**Hand-over after the customer visit: basic 1U rack power distribution unit**

The customer fits out 19 in racks with large storage and compute units and wants a plain box that shares one feed among them: no meter, network port or main switch. They expect 4,000 a year. It sits at the cheap end of the market, so price matters a great deal, but not above safety.

**Feed and loads**
- Single phase, 200-240 V, two lines and earth, no neutral, from a NEMA L6-30 socket up to 3 m of cable away, behind a 30 A building breaker. 24 A continuous.
- Four C20 plugs on one long side, up to 16 A each. Two C14 plugs on the other, up to 10 A each.
- An overload must leave half of the outlets live. Staff reset it by hand; a passing cord must not switch it.
- C20 plugs stay in without clips and pull out at 15 to 60 N.

**Rack**
- EIA-310, 1U: at most 43.65 mm high with screw heads and labels, 482.6 mm wide, M6 fixing slots 465.1 by 31.75 mm apart, 450 mm clear between the posts.
- Either long side may face the aisle. The customer decides on site, with ordinary tools.
- At most 125 mm deep over everything but cords and plugs.
- At most 4 kg with its supply cord, as one person fits it overhead.

**Surroundings and safety**
- Dry room, 0 to 40 °C, no fan. Other units may sit directly above and below.
- IEC 60320 outlets; IEC 62368-1 for safety. No finger may reach live metal.
- The supply cord withstands a pull of 156 N.
- At most 0.1 ohm from the plug's earth to any metal that can be touched, and an outside M5 point for the rack's bonding lug.

The designer's answer:

## What the brief fixes

At 240 V, 24 A is 5.8 kW. The feed has two live lines, so protection must open both. The mechanical cases are a 156 N pull on the cord, 60 N on a plug drawn out, and 80 N that I allow for pushing one in.

The case is 443 x 95.3 x 43.2 mm. Its length leaves 3.5 mm at each end for ears and screw heads between the posts.

## Main choices

| Question | Taken | Rejected | Why it loses |
|---|---|---|---|
| Overload | two 20 A two-pole breakers | one of 30 A | one trip drops every outlet |
| | | four breakers | they fit (4 x 47.9 + 4 x 33 + 30 = 354 mm), but add two breakers that the brief doesn't ask for |
| Feed | fixed cord | C20 inlet | rated 16 A, against 24 A |
| C19 outlets | lying flat | upright | the 38.7 mm window exceeds the wall's flat height, 42 - 2 x 2.2 = 37.6 mm |
| Aisle side | ears that screw on at either side | ears folded from the case | two versions of the case, and no change on site |
| Sheet | 1.2 mm steel | 2 mm steel | 0.131 m² of tray and lid gain 0.8 kg, making 4.3 kg |

The C19 outlets, breakers, cord and bonding stud share one long face. The two C13 outlets stand upright in the other. One C13 sits opposite a breaker: with terminals they reach in 36.6 and 49.0 mm, which leaves 9.7 mm of the 95.3 mm depth.

## Two banks behind one feed

Each breaker feeds two C19 outlets and one C13. I choose the hydraulic-magnetic type because its trip current hardly depends on temperature, and the case runs warm. Staff reset a tripped bank by hand at its rocker. The rocker's highest edge is 3.56 mm from the wall and its bezel 3.8 mm, so a straight cord slides over it.

Wires of 12 AWG run unbroken through insulated flag terminals that push onto the outlets' tabs. An outlet's earth therefore doesn't depend on the joint before it.

## One contact for six outlets

Every pole uses the same brass fork, 72,000 a year from one die. Its leaves stand 1.52 mm apart and a 2 mm blade bends each by 0.24 mm. I estimate 14 N a leaf, so six leaves at a friction of 0.3 hold a plug with 25 N. The tab is weakest at its detent hole: 16 / ((6.3 - 1.7) x 0.8) = 4.3 A/mm².

The fork has 0.1 mm of play each way at its tab and can tilt slightly to follow an off-centre blade. A ledge takes the plug's pull and a pad on the back cap takes its push. The lips lie 5.5 mm behind the outlet's face. The pads also hold the forks' feet 2 mm off the cap. Creepage between poles is then at least 0.9 + 2 = 2.9 mm in the C13, where the wall alone would give 0.9 mm.

Bought outlets would need no moulds and come approved. I make ours to share this contact; whether that repays four moulds is not costed.

## Holding outlets and cord in thin sheet

Each shell snaps in from outside on two arms. A C19 arm bends 0.75 mm over 15.35 mm: 3 x 1.4 x 0.75 / (2 x 15.35²) = 0.7 % strain, which glass-filled nylon bears once, as it breaks at about 2 to 3 %. The arms spring out behind the wall, and a plug's shroud then stops them from bending back.

The bushing squeezes the 14.5 mm cord into a 13.5 mm bore and passes the pull to the wall. The ear nearer the cord takes 156 x 434.6 / 465.1 = 146 N. Its weakest section, across two screw seats, sees 146 x 10 / (30.4 x 2² / 6) = 72 MPa, about half the yield of soft DC01.

## Earth

The cord's earth core has a washer and nut of its own on an M5 stud, and a loop of slack so that the line cores tear out first. A second nut on that stud holds the link to the outlets and a bond to the lid, since the coat insulates the lid from the tray. The outside M5 stud stands 10.8 mm proud.

## Pieces and processes

| Piece | Material | Process at this volume | What it asks |
|---|---|---|---|
| Tray, lid | DC01, 1.2 mm | turret punch; tray folded; powder coat | one bend radius, holes clear of bends, masked threads and earth points |
| Ears, 8,000 | DC01, 2 mm | progressive die, milled seats, powder coat | one shape for both ends, masked screw seats |
| Outlet shells, caps | PA6-GF30 V0 | injection moulding, heat staking | draft, even walls, slides for the arms |
| Contacts | brass C260, 0.8 mm, tinned | progressive die | bend radius of one thickness |
| Liner | PC V0 film, 0.4 mm | steel-rule die | round corners |
| Label | PET film, 0.1 mm | steel-rule die | round corners |

Bought: breakers, cord with plug, bushing, terminal strip, flag and ring terminals, wire, ties, clinch parts, screws, nuts and washers.

## Order of assembly

1. Press nuts, studs and standoffs into the bare sheet, coat it, stick in the liner.
2. Drop three contacts into each shell, set the cap over their tabs, stake the shell's posts.
3. Snap in outlets, breakers, and the bushing closed round the cord.
4. Screw down the strip and earth rings; push on the harness and tie the long feeds to bridges in the floor.
5. Connect the lid's bond, screw on the lid, stick on the label.
6. Screw on the ears, fit the bonding washers and nut, and test earth, insulation and each bank.

## Check against the brief

| Target | Verdict |
|---|---|
| 43.65 mm high | missed at ordinary folding tolerances: 43.2 + four coats of 0.07 + label 0.1 = 43.58 mm, which leaves the folds only 0.07 mm; ordinary folding strays by 0.1 mm or more, so the tray's walls must be lowered before release |
| Rack slots | met: 465.1 x 31.75 mm, with play for the coats |
| Rack width | met: ears of 482.6 mm bare would measure about 483.0 mm with the coats, so each flange is 0.2 mm shorter: 483.0 - 2 x 0.2 = 482.6 mm |
| 450 mm between posts | met: 448.0 mm over coated ears and screw heads |
| Either side to the aisle | met: eight threads in each end, four used |
| 125 mm deep | met: 110.8 mm from C13 flange to bushing |
| 4 kg | met: about 3.5 kg |
| Socket 3 m away | met: 3.66 m cord |
| Feed, outlets, outside M5 point | met: L6-30 plug; four C19 on one long side, two C13 on the other; M5 stud |
| 24 A; 16 A and 10 A outlets | to be tested for heating |
| Half stays live | missed when both banks together draw over 30 A (see below); to be tested for one bank: a trip opens only its own bank, but the building's breaker may trip as well |
| No accidental switching | to be tested: the rocker lies only 0.24 mm below its bezel, so a bent cord may touch it; if that can switch it, the breaker needs a deeper guard |
| Plug pull 15 to 60 N | to be tested: estimate 18 to 45 N |
| 40 °C, no fan | to be tested: about 8 W, estimated, through the long walls alone gives 8 / (0.038 x 10) = 21 K |
| Cord pull 156 N | to be tested at bushing and wall |
| 0.1 ohm | to be tested: cord 3.66 x 3.3 = 12 milliohm, plus joints; the coated ears rely on their screws, whose heads a coat could insulate, so the ears' screw seats are masked and stay bare |
| Finger safety, IEC 60320, IEC 62368-1 | to be tested; vents are 1.6 mm |
| Low price | not costed |

The banks add up to 40 A. A total above 30 A can trip the building's breaker and drop everything, even with neither bank over 20 A. Breakers that let a C20 plug draw its 16 A can't cure this, as 2 x 16 = 32 A. Question to the buyer: will you share out the loads to stay within 24 A in all, or accept 12 A a bank, plugs together, for 12 A breakers (2 x 12 = 24 A)?

Weak spots, of which I accept only the last:
- The tightest fork may yield locally at the notch above its bridge. I estimate 330 MPa there for a nominal fork, 0.85 of yield. Yield then starts at 0.24 / 0.85 = 0.28 mm a leaf, or a gap just 0.08 mm tighter. This stays open: the notch or the leaves must be eased and the plug's hold worked out again.
- All vents lie over one end of the case, away from the terminal strip and second breaker. This is open until the heating test; if they run too hot, the lid needs vents there too.
- A swap means unplugging the unit and using tools.

To do next: lower the tray's walls, ease the fork and get the buyer's answer on the banks. That answer holds up the release too, since the breakers may change; the model below still has those of 20 A.

design.py (build123d, millimetres) builds the pieces and their assembly, and ends with product, the parts list, where each made piece names the folder of its shop programs. Its other words: bodies: what moves as one, the first standing still; joins: how the copies of a body hold; joints: a tree, each at 0 in the pose drawn; holds_by: the pair that keeps a setting, or hand, or load; stops: copies that meet at the end of a range; cables: drawn only; order: each copy with the way it comes from, and how far; show: about six seconds of the product at work; stands: false if it is held, hung or bolted down; mounted: what a wall, door or bench holds; set: formed after fitting; beside: lies by the product; in_place: wound, tied or threaded where it sits; yearly: how many are made in a year; spec: the ratings, loads, sizes and flows of such a product; tools: tool points with their payload.

FILE: design.py
"""1U basic rack PDU: a 30 A cord feeds two 20 A breakers, each with two C19 outlets and one C13."""
import math
from build123d import *

# Case: x across, y along; the cord's face is +x
LENGTH, DEPTH, HEIGHT = 443, 95.3, 43.2
T, BEND_R = 1.2, 1
TRAY_H = HEIGHT - T
FLANGE, END_LIP, END_TAB = 12, 5, 12  # top flanges; at each end a lip, with a tab for the lid's screw
END_HALF = DEPTH / 2 - T - 0.2  # the end walls stand between the long ones
LONG_BEND = LENGTH / 2 - END_LIP - 0.5  # the long bends stop short of the end lips and leave a slit at each lower corner
RELIEF_W, RELIEF_PAST = 1.5, 0.6
LID_INSET = 0.4
SCREW_X, SCREW_Y = DEPTH / 2 - 7, LENGTH / 2 - 7
LID_SCREWS = ([(-SCREW_X, y) for y in (-196, -31, 134)] + [(SCREW_X, y) for y in (-144.5, -25, 146)]
              + [(0, -SCREW_Y), (0, SCREW_Y)])
LID_THREAD, COLLAR_H = 3, 1.2  # tapped collars
LID_HOLE, LID_SINK, LID_HEAD, HEAD_RIM = 4.8, 6.5, 6, 0.3  # the heads lie flush, within 1U
VENT_D, VENT_PITCH, VENT_STAGGER = 1.6, 5.6, 2.8
VENT_X, VENT_Y = -18.6, -179.6  # first hole of the main field
VENT_GROUPS, VENT_GROUP_PITCH, VENT_PAIR_PITCH = 3, 11.1, 6.6
VENT_RUNS = [(0, 0, 25), (1, 0.5, 24), (0, -3, 1), (1, -3.5, 2)]  # column of a pair, first row, holes
LABEL_SIZE, LABEL_AT, LABEL_T, LABEL_R = (29, 96), (22.8, 91), 0.1, 0.5

# Ears: EIA-310 19 in rack, 1U
RACK_W, RACK_HOLES, RACK_PITCH = 482.6, 465.1, 31.75
RACK_SLOT = (8.6, 6.6)
EAR_T, EAR_R, EAR_CORNER, EAR_H, EAR_LEG = 2, 1, 1.5, 42.8, 43.4
EAR_FLANGE = (RACK_W - LENGTH) / 2 - 0.2  # leaves room for the coats
EAR_GRID, EAR_HEAD, CLINCH_HOLE = 25.4, 6.2, 5.4
EAR_SLOT, EAR_BEVEL = (32.7, 4.3), 0.45
EAR_SLOT_AT = DEPTH / 2 - EAR_GRID  # from the flange's face
END_HOLES = [(i * EAR_GRID, HEIGHT / 2 + j * EAR_GRID) for i in (-1.5, -0.5, 0.5, 1.5) for j in (-0.5, 0.5)]

# What stands in the long walls and on the floor
PANEL_Z, PANEL_PLAY, BEZEL_H = TRAY_H / 2, 0.3, 34.4
C19_PITCH, BANK_Y, BANK_PITCH = 48, -168.8, 195
C19_Y = [BANK_Y + bank * BANK_PITCH + side * C19_PITCH / 2 for bank in (0, 1) for side in (-1, 1)]
C13_Y = [-107, -56]  # two upright outlets on the other face
BREAKER_Y = [-57, 142]  # one beside each pair of outlets
CORD_Y, CORD_D, CORD_HOLE, CORD_FLATS = 202, 14.5, 25.4, 23
STUD_D, BOND_STUD, LID_STUD = 5, (104, 33), (17.2, 202)  # flush heads at the shank's size
STUD_L = 12
EARTH_STUD, EARTH_STUD_L = (27, 170), 20
STRIP_AT, STRIP_PITCH, STRIP_W = (-16, 178), 13, 23  # terminal strip
STRIP_BORE_Z, STRIP_SEAT = 4.85, 9.3
STANDOFF_D, STANDOFF_H = 7.1, 8
STANDOFFS = [(STRIP_AT[0] + side * STRIP_PITCH / 2, STRIP_AT[1]) for side in (-1, 1)]
TIE_X, TIE_Y, TIE_BRIDGE = -10, (100, 55, 10), (20, 4, 3.5)  # bridges lanced from the floor for the cable ties
LINER_SIZE, LINER_Y, LINER_T, LINER_R = (70, 366), -22, 0.4, 3  # insulating film under the terminals
LINER_WINDOW = (TIE_BRIDGE[1] + 2, TIE_BRIDGE[0] + 2, 1)

# Fork contact of three-quarter-hard brass strip
FORK_T, FORK_R, FORK_W, FORK_GAP = 0.8, 0.8, 6.3, 4
FORK_BRIDGE, FORK_STEP, FORK_NOTCH_R, FORK_ROOT = 6, 1.4, 1.3, 7.6
LEAF_L, LEAF_LEAN, LIP_L, LIP_FLARE = 6.3, 12, 1.8, 30  # a blade 2 thick bends each leaf by 0.24
TAB_L, TAB_LEAD, DETENT_D, DETENT_AT = 8, 1, 1.7, 4.3  # IEC 61210 push-on tab, 6.3 x 0.8
LEAF_Y, FORK_MID = (FORK_GAP + FORK_T) / 2, (FORK_STEP + FORK_R + FORK_T) / 2

# Outlets: IEC 60320 C19 and C13, for C20 and C14 plugs. Core and recess are (width, height, radius, key);
# poles are line 1, line 2, earth as (x, y, turn)
C19 = {"flange": (C19_PITCH - 0.1, BEZEL_H), "core": (28, 20, 3.5, 0), "recess": (35.6, 27.6, 5, 0), "wall": 1.4,
       "slot": (6.6, 2.4), "poles": [(6.5, -4, 0), (-6.5, -4, 180), (0, 4, 0)], "shift": 0,
       "hollows": [(10.2, 4.4, 4.2, 7.6), (-8.6, 4.4, 7.4, 7.6), (0, -4.4, 3.4, 7.6)],
       "posts": [(15, 8), (-15, 8), (15, -8), (-15, -8)]}
C13 = {"flange": (35, 29.4), "core": (23, 15.8, 2, 5), "recess": (31, 23, 4, 6), "wall": 1.1,
       "slot": (4.8, 2.4), "poles": [(7, -2, -90), (-7, -2, 90), (0, 2, -90)], "shift": -FORK_MID,
       "hollows": [(0, -5.4, 6, 2.8), (5.4, 5.4, 2.8, 2.8), (-5.4, 5.4, 2.8, 2.8)],
       "posts": [(9, 9), (-9, 9), (5, -9.4), (-5, -9.4)]}
FACE, DRAFT = 3, 0.5
FACE_WALL, FLOOR, FORK_DEPTH = 2, 1.5, 21  # the lips lie over 5 behind the face, for reinforced insulation
POCKET, POCKET_R, LEDGE, FORK_PLAY = (9.9, 6.1), 0.3, 1.8, 0.15  # each fork spreads and floats under a ledge over its bridge
CAP_T, PAD, PAD_H = 1.6, (9.5, 3.8), 2  # the forks stand on pads, which lengthen the creepage between them
TAB_SLOT = (FORK_W + 0.2, FORK_T + 0.2)
POST_D, POST_HEAD, POST_HEAD_H, POST_PROUD = 2.5, 5, 1.6, 3.8  # heat-staked over the cap
FOOT_Z = FACE - FORK_DEPTH
BACK_Z = FOOT_Z - PAD_H
CAP_Z = BACK_Z - CAP_T
ARM_W, ARM_L, ARM_SLIT, BARB, BARB_L = 8, 17, 1, 0.9, 7  # snap arms
CATCH_Z, CATCH_RAMP = -T - 0.3, 0.15  # the catch springs right out behind the coated wall; its slope locks itself
CUTOUT_R = 1

# Bought units
BREAKER_BEZEL, BREAKER_PROUD = (33, BEZEL_H), 3.8
BREAKER_BODY = (29, 27.4, 34)
BREAKER_CUTOUT = [size + PANEL_PLAY for size in BREAKER_BODY[:2]]
BREAKER_TABS = [Pos(x, y, -BREAKER_BODY[2]) for x in (7, -7) for y in (8, -8)]  # line 1, line 2, load 1, load 2
ROCKER, ROCKER_Z, ROCKER_TILT = (24, 20, 6), -0.8, 8
BUSH_D, BUSH_PROUD = 30, 12.5
BUSH_TAIL, BUSH_PLAY, BUSH_SQUEEZE, BUSH_CATCH, JACKET_IN = 11, 0.4, 0.5, -T - 0.3, 19
TOOTHED_T, SPRING_T, NUT_T = 0.6, 1.2, 4.7
RING_D, RING_T, RING_REACH, BARREL_D, BARREL_L = 9.5, 1.7, 18.25, 5.5, 8
PLUG_D, PLUG_L, PLUG_RELIEF, PLUG_AT = 42, 55, 25, (165, 20)
FLAG_W, FLAG_T, FLAG_D, FLAG_WIRE = 9.4, 4.5, 6.4, (0, 1.7, -11.8)  # push-on terminal, and where the wire crosses it
CORE_D, WIRE_D, TIE_W, TIE_T = 4.2, 3.3, 4.8, 1.3  # harness of 10 and 12 AWG
WIRE_ARCH = (0, 5, 5)  # from one pole's wire to the next, where they cross the case
SLACK_AT, SLACK_R = (-18, CORD_Y + 9, 18), 14  # upright loop of the cord's earth core, beside the end wall

BELOW, ABOVE = (Align.CENTER, Align.CENTER, Align.MAX), (Align.CENTER, Align.CENTER, Align.MIN)


def on_rear(y, z=PANEL_Z, out=0):
    return Location(Plane((DEPTH / 2 + out, y, z), x_dir=(0, 1, 0), z_dir=(1, 0, 0)))


def on_front(y):
    return Location(Plane((-DEPTH / 2, y, PANEL_Z), x_dir=(0, 0, 1), z_dir=(-1, 0, 0)))


def on_end(side, x, z, out):
    return Location(Plane((x, side * (LENGTH / 2 + out), z), x_dir=(1, 0, 0), z_dir=(0, side, 0)))


def cutout(kind):
    return [size + 2 * kind["wall"] + PANEL_PLAY for size in kind["recess"][:2]]


def folded(points, t, r):
    """Section of a bent strip, from the corners of its middle line."""
    with BuildSketch() as section:
        with BuildLine():
            FilletPolyline(*points, radius=r + t / 2)
        trace(line_width=t)
    return section.sketch


def wall_section(start, reach, flange):
    """Floor from start, wall at reach, and its top flange."""
    mid, top = reach - T / 2, TRAY_H - T / 2
    return folded([(start, T / 2), (mid, T / 2), (mid, top), (reach - flange, top)], T, BEND_R)


def make_tray():
    outer, tab_y = BEND_R + T, LONG_BEND + RELIEF_W
    span, width, rise = TIE_BRIDGE
    arch = [(-span / 2, 0), (rise - span / 2, rise), (span / 2 - rise, rise), (span / 2, 0)]
    with BuildPart() as tray:
        Box(DEPTH - 2 * (outer + RELIEF_PAST), 2 * tab_y, T, align=ABOVE)
        with BuildSketch(Plane.XZ):  # long walls
            add(wall_section(0, DEPTH / 2, FLANGE))
            mirror(about=Plane.YZ)
        extrude(amount=LONG_BEND, both=True)
        with BuildSketch(Plane.YZ):  # end walls
            add(wall_section(tab_y, LENGTH / 2, END_LIP))
            mirror(about=Plane.YZ)
        extrude(amount=END_HALF, both=True)
        with Locations((0, 0, TRAY_H)), GridLocations(0, LENGTH - FLANGE - END_LIP, 1, 2):
            Box(END_TAB, FLANGE - END_LIP, T, align=BELOW)
        with BuildSketch(*[Plane.YZ.offset(side * (DEPTH - T) / 2) for side in (-1, 1)]):  # the long walls close the corners
            Polygon((LONG_BEND, outer), (LENGTH / 2, outer), (LENGTH / 2, TRAY_H), (tab_y, TRAY_H),
                    (tab_y, TRAY_H - outer - RELIEF_PAST), (LONG_BEND, TRAY_H - outer - RELIEF_PAST), align=None)
            mirror(about=Plane.YZ)
        extrude(amount=T / 2, both=True)
        with Locations(*[(x, y, TRAY_H) for x, y in LID_SCREWS]):
            Cylinder((LID_THREAD + T) / 2, T + COLLAR_H, align=BELOW)
            Cylinder(LID_THREAD / 2, T + COLLAR_H, align=BELOW, mode=Mode.SUBTRACT)
        with Locations(*[on_end(side, x, z, 0) for side in (-1, 1) for x, z in END_HOLES]):
            Hole(CLINCH_HOLE / 2, T)
        with BuildSketch(Plane.YZ.offset(DEPTH / 2)):
            with Locations(*[(y, PANEL_Z) for y in C19_Y]):
                RectangleRounded(*cutout(C19), CUTOUT_R)
            with Locations(*[(y, PANEL_Z) for y in BREAKER_Y]):
                RectangleRounded(*BREAKER_CUTOUT, CUTOUT_R)
            with Locations((CORD_Y, PANEL_Z)):
                add(cord_hole())
            with Locations(BOND_STUD):
                Circle(STUD_D / 2)
        extrude(amount=-T, mode=Mode.SUBTRACT)
        with BuildSketch(*[on_front(y) for y in C13_Y]):
            RectangleRounded(*cutout(C13), CUTOUT_R)
        extrude(amount=-T, mode=Mode.SUBTRACT)
        with BuildSketch():
            with Locations(EARTH_STUD):
                Circle(STUD_D / 2)
            with Locations(*STANDOFFS):
                Circle(STANDOFF_D / 2)
            with Locations(*[(TIE_X, y) for y in TIE_Y]):
                Rectangle(width, span)
        extrude(amount=T, mode=Mode.SUBTRACT)
        with BuildSketch(Plane.YZ.offset(TIE_X)):  # bridges for the ties
            with Locations(*[(y, 0) for y in TIE_Y]):
                Polygon(*arch, *[(y, z + T) for y, z in reversed(arch)], align=None)
        extrude(amount=width / 2, both=True)
    return tray.part


def cord_hole(play=0):
    """The flats stand at the sides, so that the bushing's catches bear next to the wall's bends."""
    with BuildSketch() as hole:
        Circle((CORD_HOLE - play) / 2)
        Rectangle(CORD_FLATS - play, CORD_HOLE, mode=Mode.INTERSECT)
    return hole.sketch


def make_lid():
    vents = [(VENT_X + group * VENT_GROUP_PITCH + pair * VENT_PAIR_PITCH + column * VENT_STAGGER,
              VENT_Y + (first + row) * VENT_PITCH)
             for group in range(VENT_GROUPS) for pair in (0, 1)
             for column, first, rows in VENT_RUNS for row in range(rows)]
    with BuildPart() as lid:
        with BuildSketch():
            Rectangle(DEPTH - 2 * LID_INSET, LENGTH - 2 * LID_INSET)
            with Locations(*vents):
                Circle(VENT_D / 2, mode=Mode.SUBTRACT)
            with Locations(LID_STUD):
                Circle(STUD_D / 2, mode=Mode.SUBTRACT)
        extrude(amount=T)
        with Locations(*[(x, y, T) for x, y in LID_SCREWS]):
            CounterSinkHole(LID_HOLE / 2, LID_SINK / 2, counter_sink_angle=90)
    return lid.part


def make_ear():
    """Origin: where the flange's face meets the case's end, at half height; the flange points to -y."""
    with BuildPart() as ear:
        with BuildSketch():
            add(folded([(-EAR_LEG, -EAR_T / 2), (-EAR_T / 2, -EAR_T / 2), (-EAR_T / 2, -EAR_FLANGE)], EAR_T, EAR_R))
        extrude(amount=EAR_H / 2, both=True)
        fillet(ear.edges().filter_by(Axis.Y).group_by(Axis.X)[0]
               + ear.edges().filter_by(Axis.X).group_by(Axis.Y)[0], EAR_CORNER)
        with BuildSketch(Plane.XZ):
            with Locations((-EAR_SLOT_AT, 0)), GridLocations(0, EAR_GRID, 1, 2):
                SlotOverall(*EAR_SLOT)
        extrude(amount=EAR_T, mode=Mode.SUBTRACT)
        chamfer(ear.edges(Select.LAST).group_by(Axis.Y)[0], EAR_BEVEL)
        with Locations(Plane.XZ.offset(EAR_T)), Locations((-EAR_SLOT_AT, 0)), GridLocations(EAR_GRID, EAR_GRID, 2, 2):
            CounterSinkHole(2, EAR_HEAD / 2, EAR_T, counter_sink_angle=90)  # seats for the heads, masked from the coat
        with BuildSketch(Plane.YZ):
            with Locations(((LENGTH - RACK_HOLES) / 2, 0)), GridLocations(0, RACK_PITCH, 1, 2):
                SlotOverall(*RACK_SLOT)
        extrude(amount=-EAR_T, mode=Mode.SUBTRACT)
    return ear.part


def keyed(w, h, r, key, grown=0):
    """Outline of a coupler: a key chamfers its upper corners."""
    with BuildSketch() as outline:
        Rectangle(w, h)
        if key:
            chamfer(outline.vertices().group_by(Axis.Y)[-1], key)
        fillet(outline.vertices(), r)
        if grown:
            offset(amount=grown)
    return outline.sketch


def poles(kind):
    return [Location((x, y, 0), turn) for x, y, turn in kind["poles"]]


def forks(kind):
    return [pole * Pos(kind["shift"], 0) for pole in poles(kind)]


def drafted(outline, z, height, angle=DRAFT):
    """A prism that narrows from its outline at z."""
    with BuildPart() as prism:
        with BuildSketch(Plane.XY.offset(z)):
            add(outline)
        extrude(amount=height)
        draft(prism.faces().filter_by(Plane.XY, reverse=True), Plane.XY.offset(z), math.copysign(1, height) * angle)
    return prism.part


def plug_recess(kind):
    """The well that the plug's shroud enters."""
    with BuildPart() as recess:
        add(drafted(keyed(*kind["recess"]), FACE, BACK_Z + FLOOR - FACE))
        fillet(recess.faces().sort_by(Axis.Z)[0].edges(), 0.4)
    return recess.part


def core(kind):
    with BuildPart() as boss:
        add(drafted(keyed(*kind["core"]), BACK_Z + FLOOR, FACE - BACK_Z - FLOOR))
        with BuildSketch(Plane.XY.offset(FACE)):  # slots for the blades
            with Locations(*poles(kind)):
                Rectangle(*kind["slot"])
        extrude(amount=-FACE_WALL, mode=Mode.SUBTRACT)
        chamfer(boss.faces().sort_by(Axis.Z)[-1].edges(), 0.4)  # lead-ins
    return boss.part


def post(staked):
    """Origin: on the cap's back."""
    with BuildPart() as stud:
        with BuildSketch(Plane.XZ):
            Rectangle(POST_D / 2, CAP_T, align=(Align.MIN, Align.MIN))
            if staked:
                with BuildLine():
                    Polyline((0, -POST_HEAD_H), (0, 0), (POST_HEAD / 2, 0))
                    TangentArc((0, -POST_HEAD_H), (POST_HEAD / 2, 0), tangent=(1, 0))
                make_face()
            else:
                Polygon((0, 0), (0, -POST_PROUD), (POST_D / 2 - 0.1, -POST_PROUD), (POST_D / 2, 0), align=None)
        revolve()
    return stud.part


def make_shell(kind, staked=True):
    """Flange, shroud and core in one. Origin, as for the cap: the middle of the flange's back, which lies on the wall."""
    wall = kind["wall"]
    side = kind["recess"][1] / 2 + wall
    with BuildSketch() as flange:
        RectangleRounded(*kind["flange"], 0.8)
    with BuildSketch() as seats:  # for the forks' bridges
        with Locations(*forks(kind)), Locations((FORK_MID, 0)):
            RectangleRounded(*POCKET, POCKET_R)
    with BuildSketch() as pockets:  # for their leaves, and to keep the walls even
        with Locations(*forks(kind)), Locations((FORK_MID - LEDGE / 2, 0)):
            RectangleRounded(POCKET[0] - LEDGE, POCKET[1], POCKET_R)
        for x, y, w, h in kind["hollows"]:
            with Locations((x, y)):
                RectangleRounded(w, h, 1)
    with BuildPart() as shell:
        add(drafted(flange.sketch, 0, FACE, 1))
        fillet(shell.faces().sort_by(Axis.Z)[-1].edges(), 0.4)
        add(drafted(keyed(*kind["recess"], wall), 0, BACK_Z))
        add(plug_recess(kind), mode=Mode.SUBTRACT)
        for plane in (Plane.XZ.offset(side), Plane.XZ.offset(wall + 0.5 - side)):  # slits that free the snap arms
            with BuildSketch(plane):
                Rectangle(ARM_W + 2 * ARM_SLIT, ARM_L, align=(Align.CENTER, Align.MAX))
                with Locations((0, CATCH_Z)):
                    Rectangle(ARM_W, ARM_L, align=(Align.CENTER, Align.MAX), mode=Mode.SUBTRACT)
            extrude(amount=-wall - 0.5, mode=Mode.SUBTRACT)
        with BuildSketch(Plane.YZ):
            add(barbs(side))
        extrude(amount=ARM_W / 2, both=True)
        add(core(kind))
        for rooms, top in ((seats, FOOT_Z + FORK_BRIDGE + FORK_PLAY), (pockets, FACE - FACE_WALL)):
            add([drafted(room, BACK_Z, top - BACK_Z) for room in rooms.faces()], mode=Mode.SUBTRACT)
        with Locations(*[(x, y, CAP_Z) for x, y in kind["posts"]]):
            add(post(staked))
    return shell.part


def barbs(side):
    with BuildSketch() as pair:
        tip = CATCH_Z - CATCH_RAMP
        Polygon((side - 0.3, CATCH_Z), (side - 0.3, CATCH_Z - BARB_L), (side + BARB, tip - 0.6), (side + BARB, tip),
                (side, CATCH_Z), align=None)
        mirror(about=Plane.YZ)
    return pair.sketch


def make_cap(kind):
    with BuildSketch() as pads:
        with Locations(*forks(kind)), Locations((FORK_MID, PAD[1] / 2 - LEAF_Y - FORK_T / 2)):
            RectangleRounded(*PAD, 0.5)
    with BuildPart() as cap:
        add(drafted(keyed(*kind["recess"], kind["wall"] - 0.3), CAP_Z, CAP_T))
        with BuildSketch(Plane.XY.offset(CAP_Z)):
            with Locations(*forks(kind)), Locations((0, LEAF_Y)):
                Rectangle(*TAB_SLOT)
            with Locations(*kind["posts"]):
                Circle(POST_D / 2 + 0.1)
        extrude(amount=CAP_T, mode=Mode.SUBTRACT)
        chamfer(cap.faces().sort_by(Axis.Z)[-1].inner_wires().edges(), 0.6)  # funnels for tabs and posts
        add([drafted(pad, BACK_Z, PAD_H, 3) for pad in pads.faces()])
    return cap.part


def make_c19_shell():
    return make_shell(C19)


def make_c19_cap():
    return make_cap(C19)


def make_c13_shell():
    return make_shell(C13)


def make_c13_cap():
    return make_cap(C13)


def push_on_tab(length):
    """Hangs from the origin; its tip's bevel is left square"""
    with BuildPart() as tab:
        with BuildSketch(Plane.XZ) as outline:
            Rectangle(FORK_W, length, align=(Align.CENTER, Align.MAX))
            chamfer(outline.vertices().group_by(Axis.Y)[0], TAB_LEAD)
            with Locations((0, DETENT_AT - length)):
                Circle(DETENT_D / 2, mode=Mode.SUBTRACT)
        extrude(amount=FORK_T / 2, both=True)
    return tab.part


def make_contact():
    """Origin: midway between the leaves, where the fork stands on the cap's pad."""
    root = Vector(LEAF_Y, FORK_ROOT)
    throat = root + Vector(0, LEAF_L).rotate(Axis.Z, LEAF_LEAN)
    lip = throat + Vector(0, LIP_L).rotate(Axis.Z, -LIP_FLARE)
    back = FORK_W / 2 + FORK_STEP + FORK_R + FORK_T / 2
    with BuildPart() as contact:
        with BuildSketch(Plane.YZ):  # the two leaves
            add(folded([(LEAF_Y, 0), root, throat, lip], FORK_T, FORK_R))
            mirror(about=Plane.YZ)
        extrude(amount=FORK_W / 2, both=True)
        with BuildSketch():  # the bridge between them
            add(folded([(0, -LEAF_Y), (back, -LEAF_Y), (back, LEAF_Y), (0, LEAF_Y)], FORK_T, FORK_R))
        extrude(amount=FORK_BRIDGE)
        fillet([edge for edge in contact.edges().filter_by(Axis.Y)
                if math.dist((edge.center().X, edge.center().Z), (FORK_W / 2, FORK_BRIDGE)) < 0.01], FORK_NOTCH_R)
        with Locations((0, LEAF_Y, 0)):
            add(push_on_tab(PAD_H + CAP_T + TAB_L))
    return contact.part


def make_liner():
    with BuildPart() as liner:
        with BuildSketch():
            RectangleRounded(*LINER_SIZE, LINER_R)
            with Locations(*[(TIE_X, y - LINER_Y) for y in TIE_Y]):
                RectangleRounded(*LINER_WINDOW, mode=Mode.SUBTRACT)
        extrude(amount=LINER_T)
    return liner.part


def make_label():
    with BuildPart() as label:
        with BuildSketch():
            RectangleRounded(*LABEL_SIZE, LABEL_R)
        extrude(amount=LABEL_T)
    return label.part

def make_breaker():
    w, h, depth = BREAKER_BODY
    tilt = math.radians(ROCKER_TILT)
    well_z = ROCKER_Z - (ROCKER[1] * math.sin(tilt) + ROCKER[2] * math.cos(tilt)) / 2
    with BuildPart() as breaker:
        with BuildSketch():
            RectangleRounded(*BREAKER_BEZEL, 0.6)
        extrude(amount=BREAKER_PROUD)
        fillet(breaker.faces().sort_by(Axis.Z)[-1].edges(), 0.3)
        with BuildSketch():
            RectangleRounded(w, h, CUTOUT_R)
        extrude(amount=-depth)
        with BuildSketch(Plane.XZ):  # sprung snap wedges, drawn solid
            add(barbs(w / 2))
        extrude(amount=ARM_W / 2, both=True)
        with Locations((0, 0, well_z)):
            Box(ROCKER[0] + 0.6, ROCKER[1] + 1.4, depth, align=ABOVE, mode=Mode.SUBTRACT)
        with Locations((0, 0, ROCKER_Z)):
            Cylinder(1.05, ROCKER[0] + 3, rotation=(0, 90, 0), mode=Mode.SUBTRACT)
        with Locations(*BREAKER_TABS):  # brass tabs, drawn as part of the body
            add(push_on_tab(TAB_L))
    return breaker.part


def make_breaker_rocker():
    w, h, t = ROCKER
    with BuildPart() as rocker:
        with BuildSketch(Plane.YZ):
            Polygon((-h / 2, -t / 2), (h / 2, -t / 2), (h / 2, t / 2), (0, t / 2 - 1.2), (-h / 2, t / 2), align=None)
        extrude(amount=w / 2, both=True)
        Cylinder(1, w + 2.6, rotation=(0, 90, 0))
    return rocker.part


def make_bushing():
    with BuildPart() as bushing:
        Cylinder(BUSH_D / 2, BUSH_PROUD, align=ABOVE)
        fillet(bushing.faces().sort_by(Axis.Z)[-1].edges(), 6.5)
        with Locations((0, 0, BUSH_CATCH)):  # snaps behind the wall
            Cone(CORD_HOLE / 2 - 1.5, CORD_HOLE / 2 + 0.5, BUSH_TAIL + BUSH_CATCH, align=BELOW)
        with GridLocations(2 * CORD_FLATS - BUSH_PLAY, 0, 2, 1):
            Box(CORD_FLATS, BUSH_D, BUSH_TAIL, align=BELOW, mode=Mode.SUBTRACT)
        with BuildSketch():
            add(cord_hole(BUSH_PLAY))
        extrude(amount=BUSH_CATCH)
        Hole(CORD_D / 2 - BUSH_SQUEEZE)
        with Locations((0, CORD_D / 2 - 2, 0)):  # seam of the clamping half
            Box(BUSH_D, 0.3, BUSH_PROUD, align=ABOVE, mode=Mode.SUBTRACT)
    return bushing.part


def make_plug():
    with BuildPart() as plug:
        with BuildSketch(Plane.XZ):
            Polygon((0, 0), (PLUG_D / 2, 0), (PLUG_D / 2, PLUG_L - 18), (CORD_D / 2 + 4, PLUG_L),
                    (CORD_D / 2 + 2, PLUG_L + PLUG_RELIEF), (0, PLUG_L + PLUG_RELIEF), align=None)
        revolve()
        fillet(plug.edges().filter_by(GeomType.CIRCLE), 1.5)
        with Locations((0, 0, PLUG_L + PLUG_RELIEF)):
            Hole(CORD_D / 2, PLUG_RELIEF)
    return plug.part


def make_plug_blades():
    """NEMA L6-30P, without the earth blade's key"""
    with BuildPart() as blades:
        with BuildSketch():
            with PolarLocations(0, 3, start_angle=90):
                SlotArc(CenterArc((0, 0), 12.5, -22, 44, mode=Mode.PRIVATE), 1.8)
        extrude(amount=-22)
    return blades.part


def make_terminal_strip():
    with BuildPart() as strip:
        Box(3 * STRIP_PITCH - 1, STRIP_W, STRIP_SEAT, align=ABOVE)
        with GridLocations(STRIP_PITCH, 12, 3, 2):
            Cylinder(4.25, 20, align=ABOVE)
            with Locations((0, 0, STRIP_BORE_Z)):
                Cylinder(3.3, 20, align=ABOVE, mode=Mode.SUBTRACT)
        with GridLocations(STRIP_PITCH, 0, 2, 1):
            Hole(2.05)
        with Locations((0, 0, STRIP_BORE_Z)), GridLocations(STRIP_PITCH, 0, 3, 1):
            Cylinder(3.65, STRIP_W, rotation=(90, 0, 0), mode=Mode.SUBTRACT)
    return strip.part


def make_terminal_clamps():
    with BuildPart() as clamps:
        with Locations((0, 0, STRIP_BORE_Z)):
            with GridLocations(STRIP_PITCH, 12, 3, 2):
                Cylinder(2, 11, align=ABOVE)
                with Locations((0, 0, 12)):
                    Cylinder(3.2, 2.8)
                    Box(7, 0.8, 2, align=ABOVE, mode=Mode.SUBTRACT)
            with GridLocations(STRIP_PITCH, 0, 3, 1):
                Cylinder(3.65, STRIP_W - 4, rotation=(90, 0, 0))
                Cylinder(2.5, STRIP_W, rotation=(90, 0, 0), mode=Mode.SUBTRACT)
    return clamps.part


def make_ring_terminal():
    with BuildPart() as ring:
        with BuildSketch():
            Circle(RING_D / 2)
            Rectangle(RING_REACH - BARREL_L + 1, BARREL_D, align=(Align.MIN, Align.CENTER))
            Circle(2.65, mode=Mode.SUBTRACT)
        extrude(amount=RING_T)
        with Locations(Pos(RING_REACH - BARREL_L, 0, BARREL_D / 2) * Rot(0, 90, 0)):
            Cylinder(BARREL_D / 2, BARREL_L, align=ABOVE)
            Cylinder(1.9, BARREL_L, align=ABOVE, mode=Mode.SUBTRACT)
    return ring.part


def make_flag_terminal():
    """Origin: its mouth, in the middle of the tab. Brass receptacle and nylon sleeve are drawn as one"""
    _, y, z = FLAG_WIRE
    with BuildPart() as flag:
        with BuildSketch(Plane.YZ):
            with Locations((y - FLAG_D / 2, 0)):
                Rectangle(FLAG_T, -z, align=(Align.MIN, Align.MAX))
            with Locations((y, z)):
                Circle(FLAG_D / 2)
                Circle(WIRE_D / 2, mode=Mode.SUBTRACT)
        extrude(amount=FLAG_W / 2, both=True)
        Box(FORK_W, FORK_T - 0.04, TAB_L + 0.5, align=BELOW, mode=Mode.SUBTRACT)  # its rolls pinch the tab
    return flag.part


def make_cable_tie():
    """Round a bridge and the two wires on it; origin: the bridge's underside."""
    high = T + WIRE_D
    with BuildPart() as tie:
        with BuildSketch(Plane.XZ), Locations((0, high / 2)):
            RectangleRounded(2 * (WIRE_D + TIE_T), high + 2 * TIE_T, 2 * TIE_T)
            RectangleRounded(2 * WIRE_D, high, TIE_T, mode=Mode.SUBTRACT)
        extrude(amount=TIE_W / 2, both=True)
        with Locations((0, 0, high)):
            Box(8, 7.9, 5.6, align=ABOVE)
    return tie.part


def cross_recess(top, span):
    with BuildPart() as recess:
        with Locations((0, 0, top)):
            Cone(span / 6, span / 2, span / 2, align=BELOW)
        with BuildSketch(Plane.XY.offset(top)):
            Rectangle(span, span / 4)
            Rectangle(span / 4, span)
        extrude(amount=-span, mode=Mode.INTERSECT)
    return recess.part


def flat_screw(d, length, head, cone):
    """Origin: where the cone meets the head's rim."""
    with BuildPart() as screw:
        Cylinder(head / 2, HEAD_RIM, align=ABOVE)
        Cone(head / 2 - cone, head / 2, cone, align=BELOW)
        Cylinder(d / 2, length - HEAD_RIM, align=BELOW)
        add(cross_recess(HEAD_RIM, 0.58 * head), mode=Mode.SUBTRACT)
    return screw.part


def make_lid_screw():
    return flat_screw(LID_THREAD, 6, LID_HEAD, 0.75)


def make_ear_screw():
    return flat_screw(4, 8, EAR_HEAD, (EAR_HEAD - 4) / 2)


def make_strip_screw():
    with BuildPart() as screw:
        Cylinder(4, 3.1, align=ABOVE)
        fillet(screw.faces().sort_by(Axis.Z)[-1].edges(), 1.6)
        Cylinder(2, 16, align=BELOW)
        add(cross_recess(3.1, 4.4), mode=Mode.SUBTRACT)
    return screw.part


def sleeve(outer, bore, height):
    with BuildPart() as part:
        Cylinder(outer / 2, height, align=ABOVE)
        Hole(bore / 2)
    return part.part


def make_clinch_nut():
    with BuildPart() as nut:
        Cylinder(3.95, 2, align=ABOVE)
        Cylinder(CLINCH_HOLE / 2, 0.9, align=BELOW)
        Hole(2)
    return nut.part


def make_standoff():
    return sleeve(STANDOFF_D, 4, STANDOFF_H)


def make_stud(length=STUD_L):
    with BuildPart() as stud:
        Cylinder(STUD_D / 2, length, align=ABOVE)
        chamfer(stud.faces().sort_by(Axis.Z)[-1].edges(), 0.6)
    return stud.part


def make_spring_washer():
    with BuildPart() as washer:
        add(sleeve(9.2, 5.4, SPRING_T))
        Box(5, 0.3, SPRING_T, align=(Align.MIN, Align.CENTER, Align.MIN), mode=Mode.SUBTRACT)
    return washer.part


def make_toothed_washer():
    with BuildPart() as washer:
        add(sleeve(10, 5.3, TOOTHED_T))
        with PolarLocations(5, 10):
            Box(2.4, 1, TOOTHED_T, align=ABOVE, mode=Mode.SUBTRACT)
    return washer.part


def make_nut():
    with BuildPart() as nut:
        Cylinder(4.62, NUT_T, align=ABOVE)
        chamfer(nut.edges().filter_by(GeomType.CIRCLE), 0.55)
        with BuildSketch():
            RegularPolygon(4, 6, major_radius=False)
        extrude(amount=NUT_T, mode=Mode.INTERSECT)
        Hole(STUD_D / 2)
    return nut.part


# Places
OUTLETS = [(on_rear(y), C19) for y in C19_Y] + [(on_front(y), C13) for y in C13_Y]
CONTACTS = [[at * Pos(0, 0, FOOT_Z) * fork for fork in forks(kind)] for at, kind in OUTLETS]
BREAKERS = [on_rear(y) for y in BREAKER_Y]
OUTLET_FLAGS = [[at * Pos(0, LEAF_Y, CAP_Z - FOOT_Z) for at in three] for three in CONTACTS]
BREAKER_FLAGS = [[at * tab for tab in BREAKER_TABS] for at in BREAKERS]
STRIP = Pos(*STRIP_AT, STANDOFF_H)
# Each stud's seat is the sheet's face that it stands out of: bonding, earth, lid
STUD_SEATS = [on_rear(*BOND_STUD), Pos(*EARTH_STUD, T), Pos(*LID_STUD, TRAY_H) * Rot(180, 0, 0)]
BOND_SEAT, EARTH_SEAT, LID_SEAT = [seat * Pos(0, 0, TOOTHED_T) for seat in STUD_SEATS]
# Rings: the cord's earth under a nut of its own, the link to the outlets, and the two ends of the lid's bond
UPPER_SEAT = EARTH_SEAT * Pos(0, 0, RING_T + SPRING_T + NUT_T)
RINGS = [EARTH_SEAT * Rot(0, 0, 90), UPPER_SEAT * Rot(0, 0, 115), UPPER_SEAT * Pos(0, 0, RING_T) * Rot(0, 0, 155), LID_SEAT * Rot(0, 0, 180)]
SPRING_WASHERS = [RINGS[n] * Pos(0, 0, RING_T) for n in (0, 2, 3)] + [BOND_SEAT]
PLUG = Pos(*PLUG_AT, PLUG_D / 2) * Rot(-90, 0, 0)

if __name__ == "__main__":
    c19_shell, c19_cap, c13_shell, c13_cap = make_c19_shell(), make_c19_cap(), make_c13_shell(), make_c13_cap()
    contact, flag, ear, breaker, rocker = make_contact(), make_flag_terminal(), make_ear(), make_breaker(), make_breaker_rocker()
    lid_screw, ear_screw, strip_screw = make_lid_screw(), make_ear_screw(), make_strip_screw()
    clinch_nut, standoff, stud, nut = make_clinch_nut(), make_standoff(), make_stud(), make_nut()
    spring_washer, toothed_washer, ring, tie = make_spring_washer(), make_toothed_washer(), make_ring_terminal(), make_cable_tie()
    assembly = Compound(children=[
        Location() * make_tray(),  # Tray-1
        Pos(0, 0, TRAY_H) * make_lid(),  # Lid-1
        Pos(*LABEL_AT, HEIGHT) * make_label(),  # Label-1
        Pos(0, LINER_Y, T) * make_liner(),  # Liner-1
        Pos(DEPTH / 2, -LENGTH / 2, HEIGHT / 2) * ear,  # Ear-1
        Pos(DEPTH / 2, LENGTH / 2, HEIGHT / 2) * Rot(180, 0, 0) * ear,  # Ear-2
        *[on_rear(y) * c19_shell for y in C19_Y],  # C19 shell
        *[on_rear(y) * c19_cap for y in C19_Y],  # C19 cap
        *[on_front(y) * c13_shell for y in C13_Y],  # C13 shell
        *[on_front(y) * c13_cap for y in C13_Y],  # C13 cap
        *[at * contact for three in CONTACTS for at in three],  # Contact
        *[at * breaker for at in BREAKERS],  # Breaker
        *[at * Pos(0, 0, ROCKER_Z) * Rot(-ROCKER_TILT, 0, 0) * rocker for at in BREAKERS],  # Breaker rocker
        *[at * flag for flags in OUTLET_FLAGS + BREAKER_FLAGS for at in flags],  # Flag terminal
        on_rear(CORD_Y) * make_bushing(),  # Strain relief-1
        PLUG * make_plug(),  # Plug-1
        PLUG * make_plug_blades(),  # Plug blades-1
        STRIP * make_terminal_strip(),  # Terminal strip-1
        STRIP * make_terminal_clamps(),  # Terminal clamps-1
        *[Pos(x, y, 0) * standoff for x, y in STANDOFFS],  # Standoff
        *[Pos(x, y, STANDOFF_H + STRIP_SEAT) * strip_screw for x, y in STANDOFFS],  # Strip screw
        STUD_SEATS[0] * Pos(0, 0, -T) * stud,  # Bonding stud-1
        STUD_SEATS[1] * Pos(0, 0, -T) * make_stud(EARTH_STUD_L),  # Earth stud-1
        STUD_SEATS[2] * Pos(0, 0, -T) * stud,  # Lid stud-1
        *[seat * toothed_washer for seat in STUD_SEATS],  # Toothed washer
        *[at * ring for at in RINGS],  # Ring terminal
        *[at * spring_washer for at in SPRING_WASHERS],  # Spring washer
        *[at * Pos(0, 0, SPRING_T) * nut for at in SPRING_WASHERS],  # Nut
        *[Pos(TIE_X, y, TIE_BRIDGE[2]) * tie for y in TIE_Y],  # Cable tie
        *[on_end(side, x, z, -T) * Rot(180, 0, 0) * clinch_nut for side in (-1, 1) for x, z in END_HOLES],  # Clinch nut
        *[on_end(side, x, z, EAR_T) * Rot(0, 0, 30) * ear_screw for side in (-1, 1) for x, z in END_HOLES if x > 0],  # Ear screw
        *[Pos(x, y, HEIGHT - (LID_SINK - LID_HEAD) / 2) * Rot(0, 0, 45) * lid_screw for x, y in LID_SCREWS],  # Lid screw
    ])


# Harness. An end is a point and the way in which the wire leaves it.
def end(place, at, way):
    point = (place * Pos(*at)).position
    return point, (place * Pos(Vector(at) + Vector(way))).position - point


def wire(finish, d, start, *rest):
    stations = [start, *rest[:-1], (rest[-1][0], -Vector(rest[-1][1]))]
    return {"d": d, "finish": finish,
            "through": [["case", *[[round(c, 2) for c in Vector(v)] for v in station]] for station in stations]}


def run(finish, first, last, *via):
    """A wire of 12 AWG along the case, toward its near end."""
    return wire(finish, WIRE_D, (first, NEAR), *via, (last, FAR))


def harness():
    colours = ["black plastic", "red plastic", "green plastic"]  # line 1, line 2, earth
    outlets, breakers = [[[(at * Pos(FLAG_WIRE)).position for at in flags] for flags in group] for group in (OUTLET_FLAGS, BREAKER_FLAGS)]
    strip_in, strip_out = [[end(STRIP, (pole * STRIP_PITCH, side * 3, STRIP_BORE_Z), (0, side, 0))
                            for pole in (-1, 1, 0)] for side in (1, -1)]
    barrels = [end(at, (RING_REACH - BARREL_L + 1, 0, BARREL_D / 2), (1, 0, 0)) for at in RINGS]
    cores = [end(on_rear(CORD_Y) * Rot(0, 0, turn), (3, 0, -JACKET_IN), (0, 0, -1)) for turn in (60, 180, 300)]
    slack = [(Vector(SLACK_AT) + Vector(out) * SLACK_R, way) for out, way in ((UP, FRONT), (FRONT, DOWN), (DOWN, REAR))]
    wires = [
        # 3 x 10 AWG cord, 3.66 m long and drawn short
        wire("black rubber", CORD_D, end(on_rear(CORD_Y), (0, 0, -JACKET_IN), (0, 0, 1)),
             end(on_rear(CORD_Y), (0, 0, BUSH_PROUD - 2), (0, 0.1, 1)), end(on_rear(CORD_Y), (2, 5, 32), (0.1, 0.25, 1)),
             ((PLUG_AT[0], CORD_Y - 45, PLUG_D / 2), (0, -1, 0)), end(PLUG, (0, 0, PLUG_L), (0, 0, 1))),
        wire(colours[0], CORE_D, cores[0], ((-20, CORD_Y + 2, 21), FRONT), strip_in[0]),
        wire(colours[1], CORE_D, cores[1], ((7, CORD_Y - 3, 17), FRONT), strip_in[1]),
        # the earth core and the lid's bond have a loop of slack
        wire(colours[2], CORE_D, cores[2], (Vector(SLACK_AT) + (20, 0, 4), (-1, 0, 0.5)), *slack,
             (Vector(SLACK_AT) + (2 * SLACK_R, 0, -SLACK_R), REAR), barrels[0]),
        wire(colours[2], CORE_D, barrels[1], ((-6, CORD_Y + 2, 11), FRONT), strip_in[2]),
        wire(colours[2], CORE_D, barrels[2], ((6, 180, 21), UP), ((-2, 180, 34), FRONT), ((-32, 191, 36), FAR), barrels[3])]
    # Each line leaves the strip in a twin ferrule, as a feed to each breaker; the long ones lie in the ties
    for pole in (0, 1):
        start, x, z = strip_out[pole][0], TIE_X + (pole - 0.5) * WIRE_D, TIE_BRIDGE[2] + T + WIRE_D / 2
        mouth = start + (0, 3 - STRIP_W / 2, 0)
        trunk = [((x, y + side * TIE_W / 2, z), NEAR) for y in TIE_Y for side in (1, -1)]
        wires += [run(colours[pole], start, breakers[0][pole], (mouth - (0, 0, WIRE_D / 2), NEAR), *trunk),
                  run(colours[pole], start, breakers[1][pole], (mouth + (0, 0, WIRE_D / 2), NEAR))]
    # One unbroken wire passes through the flags of each bank's line, and one through those of all the earths
    chains = [(pole, breakers[bank][pole + 2], chain) for bank, chain in enumerate([(4, 1, 0), (3, 2, 5)]) for pole in (0, 1)]
    for pole, source, chain in chains + [(2, strip_out[2][0], (3, 2, 5, 4, 1, 0))]:
        points = [source] + [outlets[n][pole] for n in chain]
        for a, b in zip(points, points[1:]):
            arch = [((a + b) / 2 + Vector(WIRE_ARCH) * pole, (b - a).normalized())] if a.X * b.X < 0 else []  # over the other wires
            wires.append(run(colours[pole], a, b, *arch))
    return wires


def copies(name, last, first=1):
    return [f"{name}-{n}" for n in range(first, last + 1)]


def put(names, way, travel=30):
    return {"put": names if isinstance(names, list) else [names], "from": list(way), "travel": travel}


def nut_stack(n, *rings):
    return [*[f"Ring terminal-{ring}" for ring in rings], f"Spring washer-{n}", f"Nut-{n}"]


def push_on(flags, way):
    return {"put": flags, "path": [[(TAB_L + 0.5) * c for c in way], [0, 0, 50]]}


def flat_head(name, d, pitch, length, cone, finish):
    return {"bought": f"{name} M{d}x{length}", "material": "steel", "finish": finish,
            "threads": [{"male": True, "d": d, "pitch": pitch, "from": [0, 0, -cone], "to": [0, 0, HEAD_RIM - length]}]}


UP, DOWN, REAR, FRONT, NEAR, FAR = (0, 0, 1), (0, 0, -1), (1, 0, 0), (-1, 0, 0), (0, -1, 0), (0, 1, 0)
PAINT, BLACK = "#4b4c4b paint", "#2c2a2b plastic"
BREAKER_NAME = "two-pole hydraulic-magnetic circuit breaker 250 V 20 A, snap-in, 6.3 mm tabs, guarded rocker switch"
PLUG_NAME = "NEMA L6-30P locking mains plug 250 V 30 A on 3.66 m cord SJT 10/3"
STRIP_NAME = "three-way screw terminal strip for 10 mm2, 450 V 57 A, V0"
FLAG_NAME = "push-on flag terminal 6.3 x 0.8, 24 A, for a through wire of 12 AWG, fully insulated in V0 nylon"
FLAG_COPIES = copies("Flag terminal", 26)
OUTLET_COPIES = list(zip(copies("C19 shell", 4) + copies("C13 shell", 2), copies("C19 cap", 4) + copies("C13 cap", 2),
                         [FRONT] * 4 + [REAR] * 2))

product = {
    "name": "1U basic rack PDU with four C19 outlets",
    "yearly": 4000,
    "pieces": {
        "Tray": {"folder": "tray", "material": "steel DC01", "finish": PAINT},
        "Lid": {"folder": "lid", "material": "steel DC01", "finish": PAINT},
        "Ear": {"folder": "ear", "material": "steel DC01", "finish": PAINT},
        "C19 shell": {"folder": "c19_shell", "material": "PA6-GF30 V0", "finish": BLACK, "set": True},
        "C19 cap": {"folder": "c19_cap", "material": "PA6-GF30 V0", "finish": BLACK},
        "C13 shell": {"folder": "c13_shell", "material": "PA6-GF30 V0", "finish": BLACK, "set": True},
        "C13 cap": {"folder": "c13_cap", "material": "PA6-GF30 V0", "finish": BLACK},
        "Contact": {"folder": "contact", "material": "brass C260", "finish": "tin"},
        "Liner": {"folder": "liner", "material": "PC V0", "finish": "black plastic"},
        "Label": {"folder": "label", "material": "PET", "finish": "#8f8d88 plastic"},
        "Breaker": {"bought": BREAKER_NAME, "material": "pa66", "finish": BLACK, "grams": 55},
        "Breaker rocker": {"bought": BREAKER_NAME, "material": "pa66", "finish": BLACK, "grams": 3},
        "Strain relief": {"bought": "strain relief bushing, hole 25.4 x 23, round cord 14.5", "material": "pa6", "finish": "black plastic", "grams": 9},
        "Plug": {"bought": PLUG_NAME, "material": "pvc", "finish": "black plastic", "grams": 130},
        "Plug blades": {"bought": PLUG_NAME, "material": "brass", "finish": "brass", "grams": 11},
        "Terminal strip": {"bought": STRIP_NAME, "material": "PA6 V0", "finish": "white plastic", "grams": 9},
        "Terminal clamps": {"bought": STRIP_NAME, "material": "brass", "finish": "brass", "grams": 15},
        "Flag terminal": {"bought": FLAG_NAME, "material": "brass, tinned", "finish": "black plastic", "grams": 1.6},
        "Ring terminal": {"bought": "bare ring terminal 6 mm2, M5", "material": "copper, tinned", "finish": "tin", "grams": 2.2},
        "Cable tie": {"bought": "nylon cable tie, 4.8 wide, drawn tight", "material": "pa66", "finish": "natural white nylon", "grams": 0.5},
        "Standoff": {"bought": "STANDOFF M4x8"},
        "Strip screw": {"bought": "ISO7045 M4x16"},
        "Bonding stud": {"bought": f"STUD M5x{STUD_L}", "finish": "zinc steel"},
        "Earth stud": {"bought": f"STUD M5x{EARTH_STUD_L}", "finish": "zinc steel"},
        "Lid stud": {"bought": f"STUD M5x{STUD_L}", "finish": PAINT},
        "Toothed washer": {"bought": "toothed lock washer DIN 6797 A M5", "material": "spring steel", "finish": "zinc steel", "grams": 0.3},
        "Spring washer": {"bought": "spring lock washer M5, DIN 127 B, 5.1 x 9.2 x 1.2", "material": "zinc steel", "finish": "zinc steel", "grams": 0.4},
        "Nut": {"bought": "ISO4032 M5"},
        "Clinch nut": {"bought": "CLINCH M4", "finish": PAINT},  # coated with the tray, as the lid's stud is with the lid
        "Ear screw": flat_head("countersunk cross-head screw, small head,", 4, 0.7, 8, 1.1, "blackened steel"),
        "Lid screw": flat_head("countersunk cross-head screw, undercut head,", LID_THREAD, 0.5, 6, 0.75, "blackened steel"),
    },
    "bodies": {"case": ["Tray-1"], "rocker 1": ["Breaker rocker-1"], "rocker 2": ["Breaker rocker-2"]},

    "joins": [
        # self-clinching: the sheet flows into an undercut of each shank, which is drawn plain
        *[[name, "Tray-1", "press"] for name in copies("Clinch nut", 16) + copies("Standoff", 2) + ["Bonding stud-1", "Earth stud-1"]],
        ["Lid stud-1", "Lid-1", "press"],
        ["Label-1", "Lid-1", "glue"], ["Liner-1", "Tray-1", "glue"],  # self-adhesive
        *[[shell, cap, "stake"] for shell, cap, _ in OUTLET_COPIES],
        *[[flag, tab, "press"] for flag, tab in zip(FLAG_COPIES, copies("Contact", 18) + ["Breaker-1"] * 4 + ["Breaker-2"] * 4)],
        *[[name, "Tray-1", "tie"] for name in copies("Cable tie", 3)],
        *[[shell, "Tray-1", "snap"] for shell, _, _ in OUTLET_COPIES],
        *[[name, "Tray-1", "snap"] for name in copies("Breaker", 2) + ["Strain relief-1"]],
    ],
    "joints": [{"name": f"breaker {n}", "type": "hinge", "on": "case", "moves": f"rocker {n}",
                "at": [DEPTH / 2 + ROCKER_Z, y, PANEL_Z], "axis": [0, 1, 0], "range": [0, 2 * ROCKER_TILT],
                "holds_by": [f"Breaker rocker-{n}", f"Breaker-{n}"]} for n, y in enumerate(BREAKER_Y, 1)],
    "stops": [{"joint": f"breaker {n}", "at": at, "between": [f"Breaker rocker-{n}", f"Breaker-{n}"]}
              for n in (1, 2) for at in (0, 2 * ROCKER_TILT)],
    "cables": harness(),  # crimped in the flags and rings, screwed in the strip in ferrules; drawn unstripped
    "order": [
        # clinch nuts, standoffs and studs go into bare sheet; the powder follows, with threads and earth points masked
        {"put": ["Tray-1"]},
        put(copies("Clinch nut", 8), FAR, 5), put(copies("Clinch nut", 16, 9), NEAR, 5),
        put(copies("Standoff", 2) + ["Earth stud-1"], DOWN, 25), put("Bonding stud-1", FRONT, 15),
        put("Liner-1", UP, 50),
        *[step for n, (shell, cap, inward) in enumerate(OUTLET_COPIES) for step in (
            {"group": f"outlet {n + 1}",
             "steps": [{"put": [shell]}, put(copies("Contact", 3 * n + 3, 3 * n + 1), inward), put(cap, inward)]},
            put(f"@outlet {n + 1}", [-c for c in inward], 40))],
        *[put([f"Breaker-{n}", f"Breaker rocker-{n}"], REAR, 50) for n in (1, 2)],
        # the bushing is closed round the cord, which comes with its plug, and they go in as one
        put("Strain relief-1", REAR), put(["Plug-1", "Plug blades-1"], UP),
        put(["Terminal strip-1", "Terminal clamps-1"], UP, 50), put(copies("Strip screw", 2), UP, 50),
        *[put(name, UP, 50) for name in ["Toothed washer-2", *nut_stack(1, 1), *nut_stack(2, 2, 3)]],
        # the harness is crimped on a board and pushed on: breakers, C19 outlets, C13 outlets
        push_on(FLAG_COPIES[18:], FRONT), push_on(FLAG_COPIES[:12], FRONT), push_on(FLAG_COPIES[12:18], REAR),
        {"put": copies("Cable tie", 3), "in_place": "tied"},  # once the wires are laid
        {"group": "lid", "steps": [{"put": ["Lid-1"]}, put("Lid stud-1", UP, 15),
                                   *[put(name, DOWN, 15) for name in ["Toothed washer-3", *nut_stack(3, 4)]]]},
        put("@lid", UP), put(copies("Lid screw", 8), UP), put("Label-1", UP),
        put("Ear-1", NEAR), put(copies("Ear screw", 4), NEAR), put("Ear-2", FAR), put(copies("Ear screw", 8, 5), FAR),
        *[put(name, REAR) for name in ["Toothed washer-1", *nut_stack(4)]],
    ],
    "show": [{"move": {f"breaker {n}": angle}, "seconds": 1.5} for angle in (2 * ROCKER_TILT, 0) for n in (1, 2)],
    "stands": False, "mounted": copies("Ear", 2),  # bolted to the posts of the rack
    "beside": ["Plug-1", "Plug blades-1"],
    "spec": {
        "volts": 240, "watts": 5760,  # passed on to the loads at 24 A; about 8 W stay in the case
        "grams": 2100,  # the case without its cord; about 3,500 with it
        "mates": [["Ear-1", "rack 19 1U"], ["C19 shell-1", "C19"], ["C13 shell-1", "C13"]],
        "swap": {"pull": list(REAR), "grip": "Ear-1", "tools": True},
        "loads": [{"on": "Strain relief-1", "newtons": 156, "way": list(REAR)},  # a pull on the cord
                  {"on": "C19 shell-2", "newtons": 60, "way": list(REAR)},  # a plug drawn out
                  {"on": "C19 cap-2", "newtons": 80, "way": list(FRONT)}],  # a plug pushed in, or a flag pulled off
        "amps": {"Contact-1": 16},
        # the breakers' tabs are live too, and the strip's middle clamp is earth
        "live": {"Terminal clamps-1": 240, **{f"Contact-{3 * n + pole}": 240 for n in range(len(OUTLETS)) for pole in (1, 2)}},
    },
}
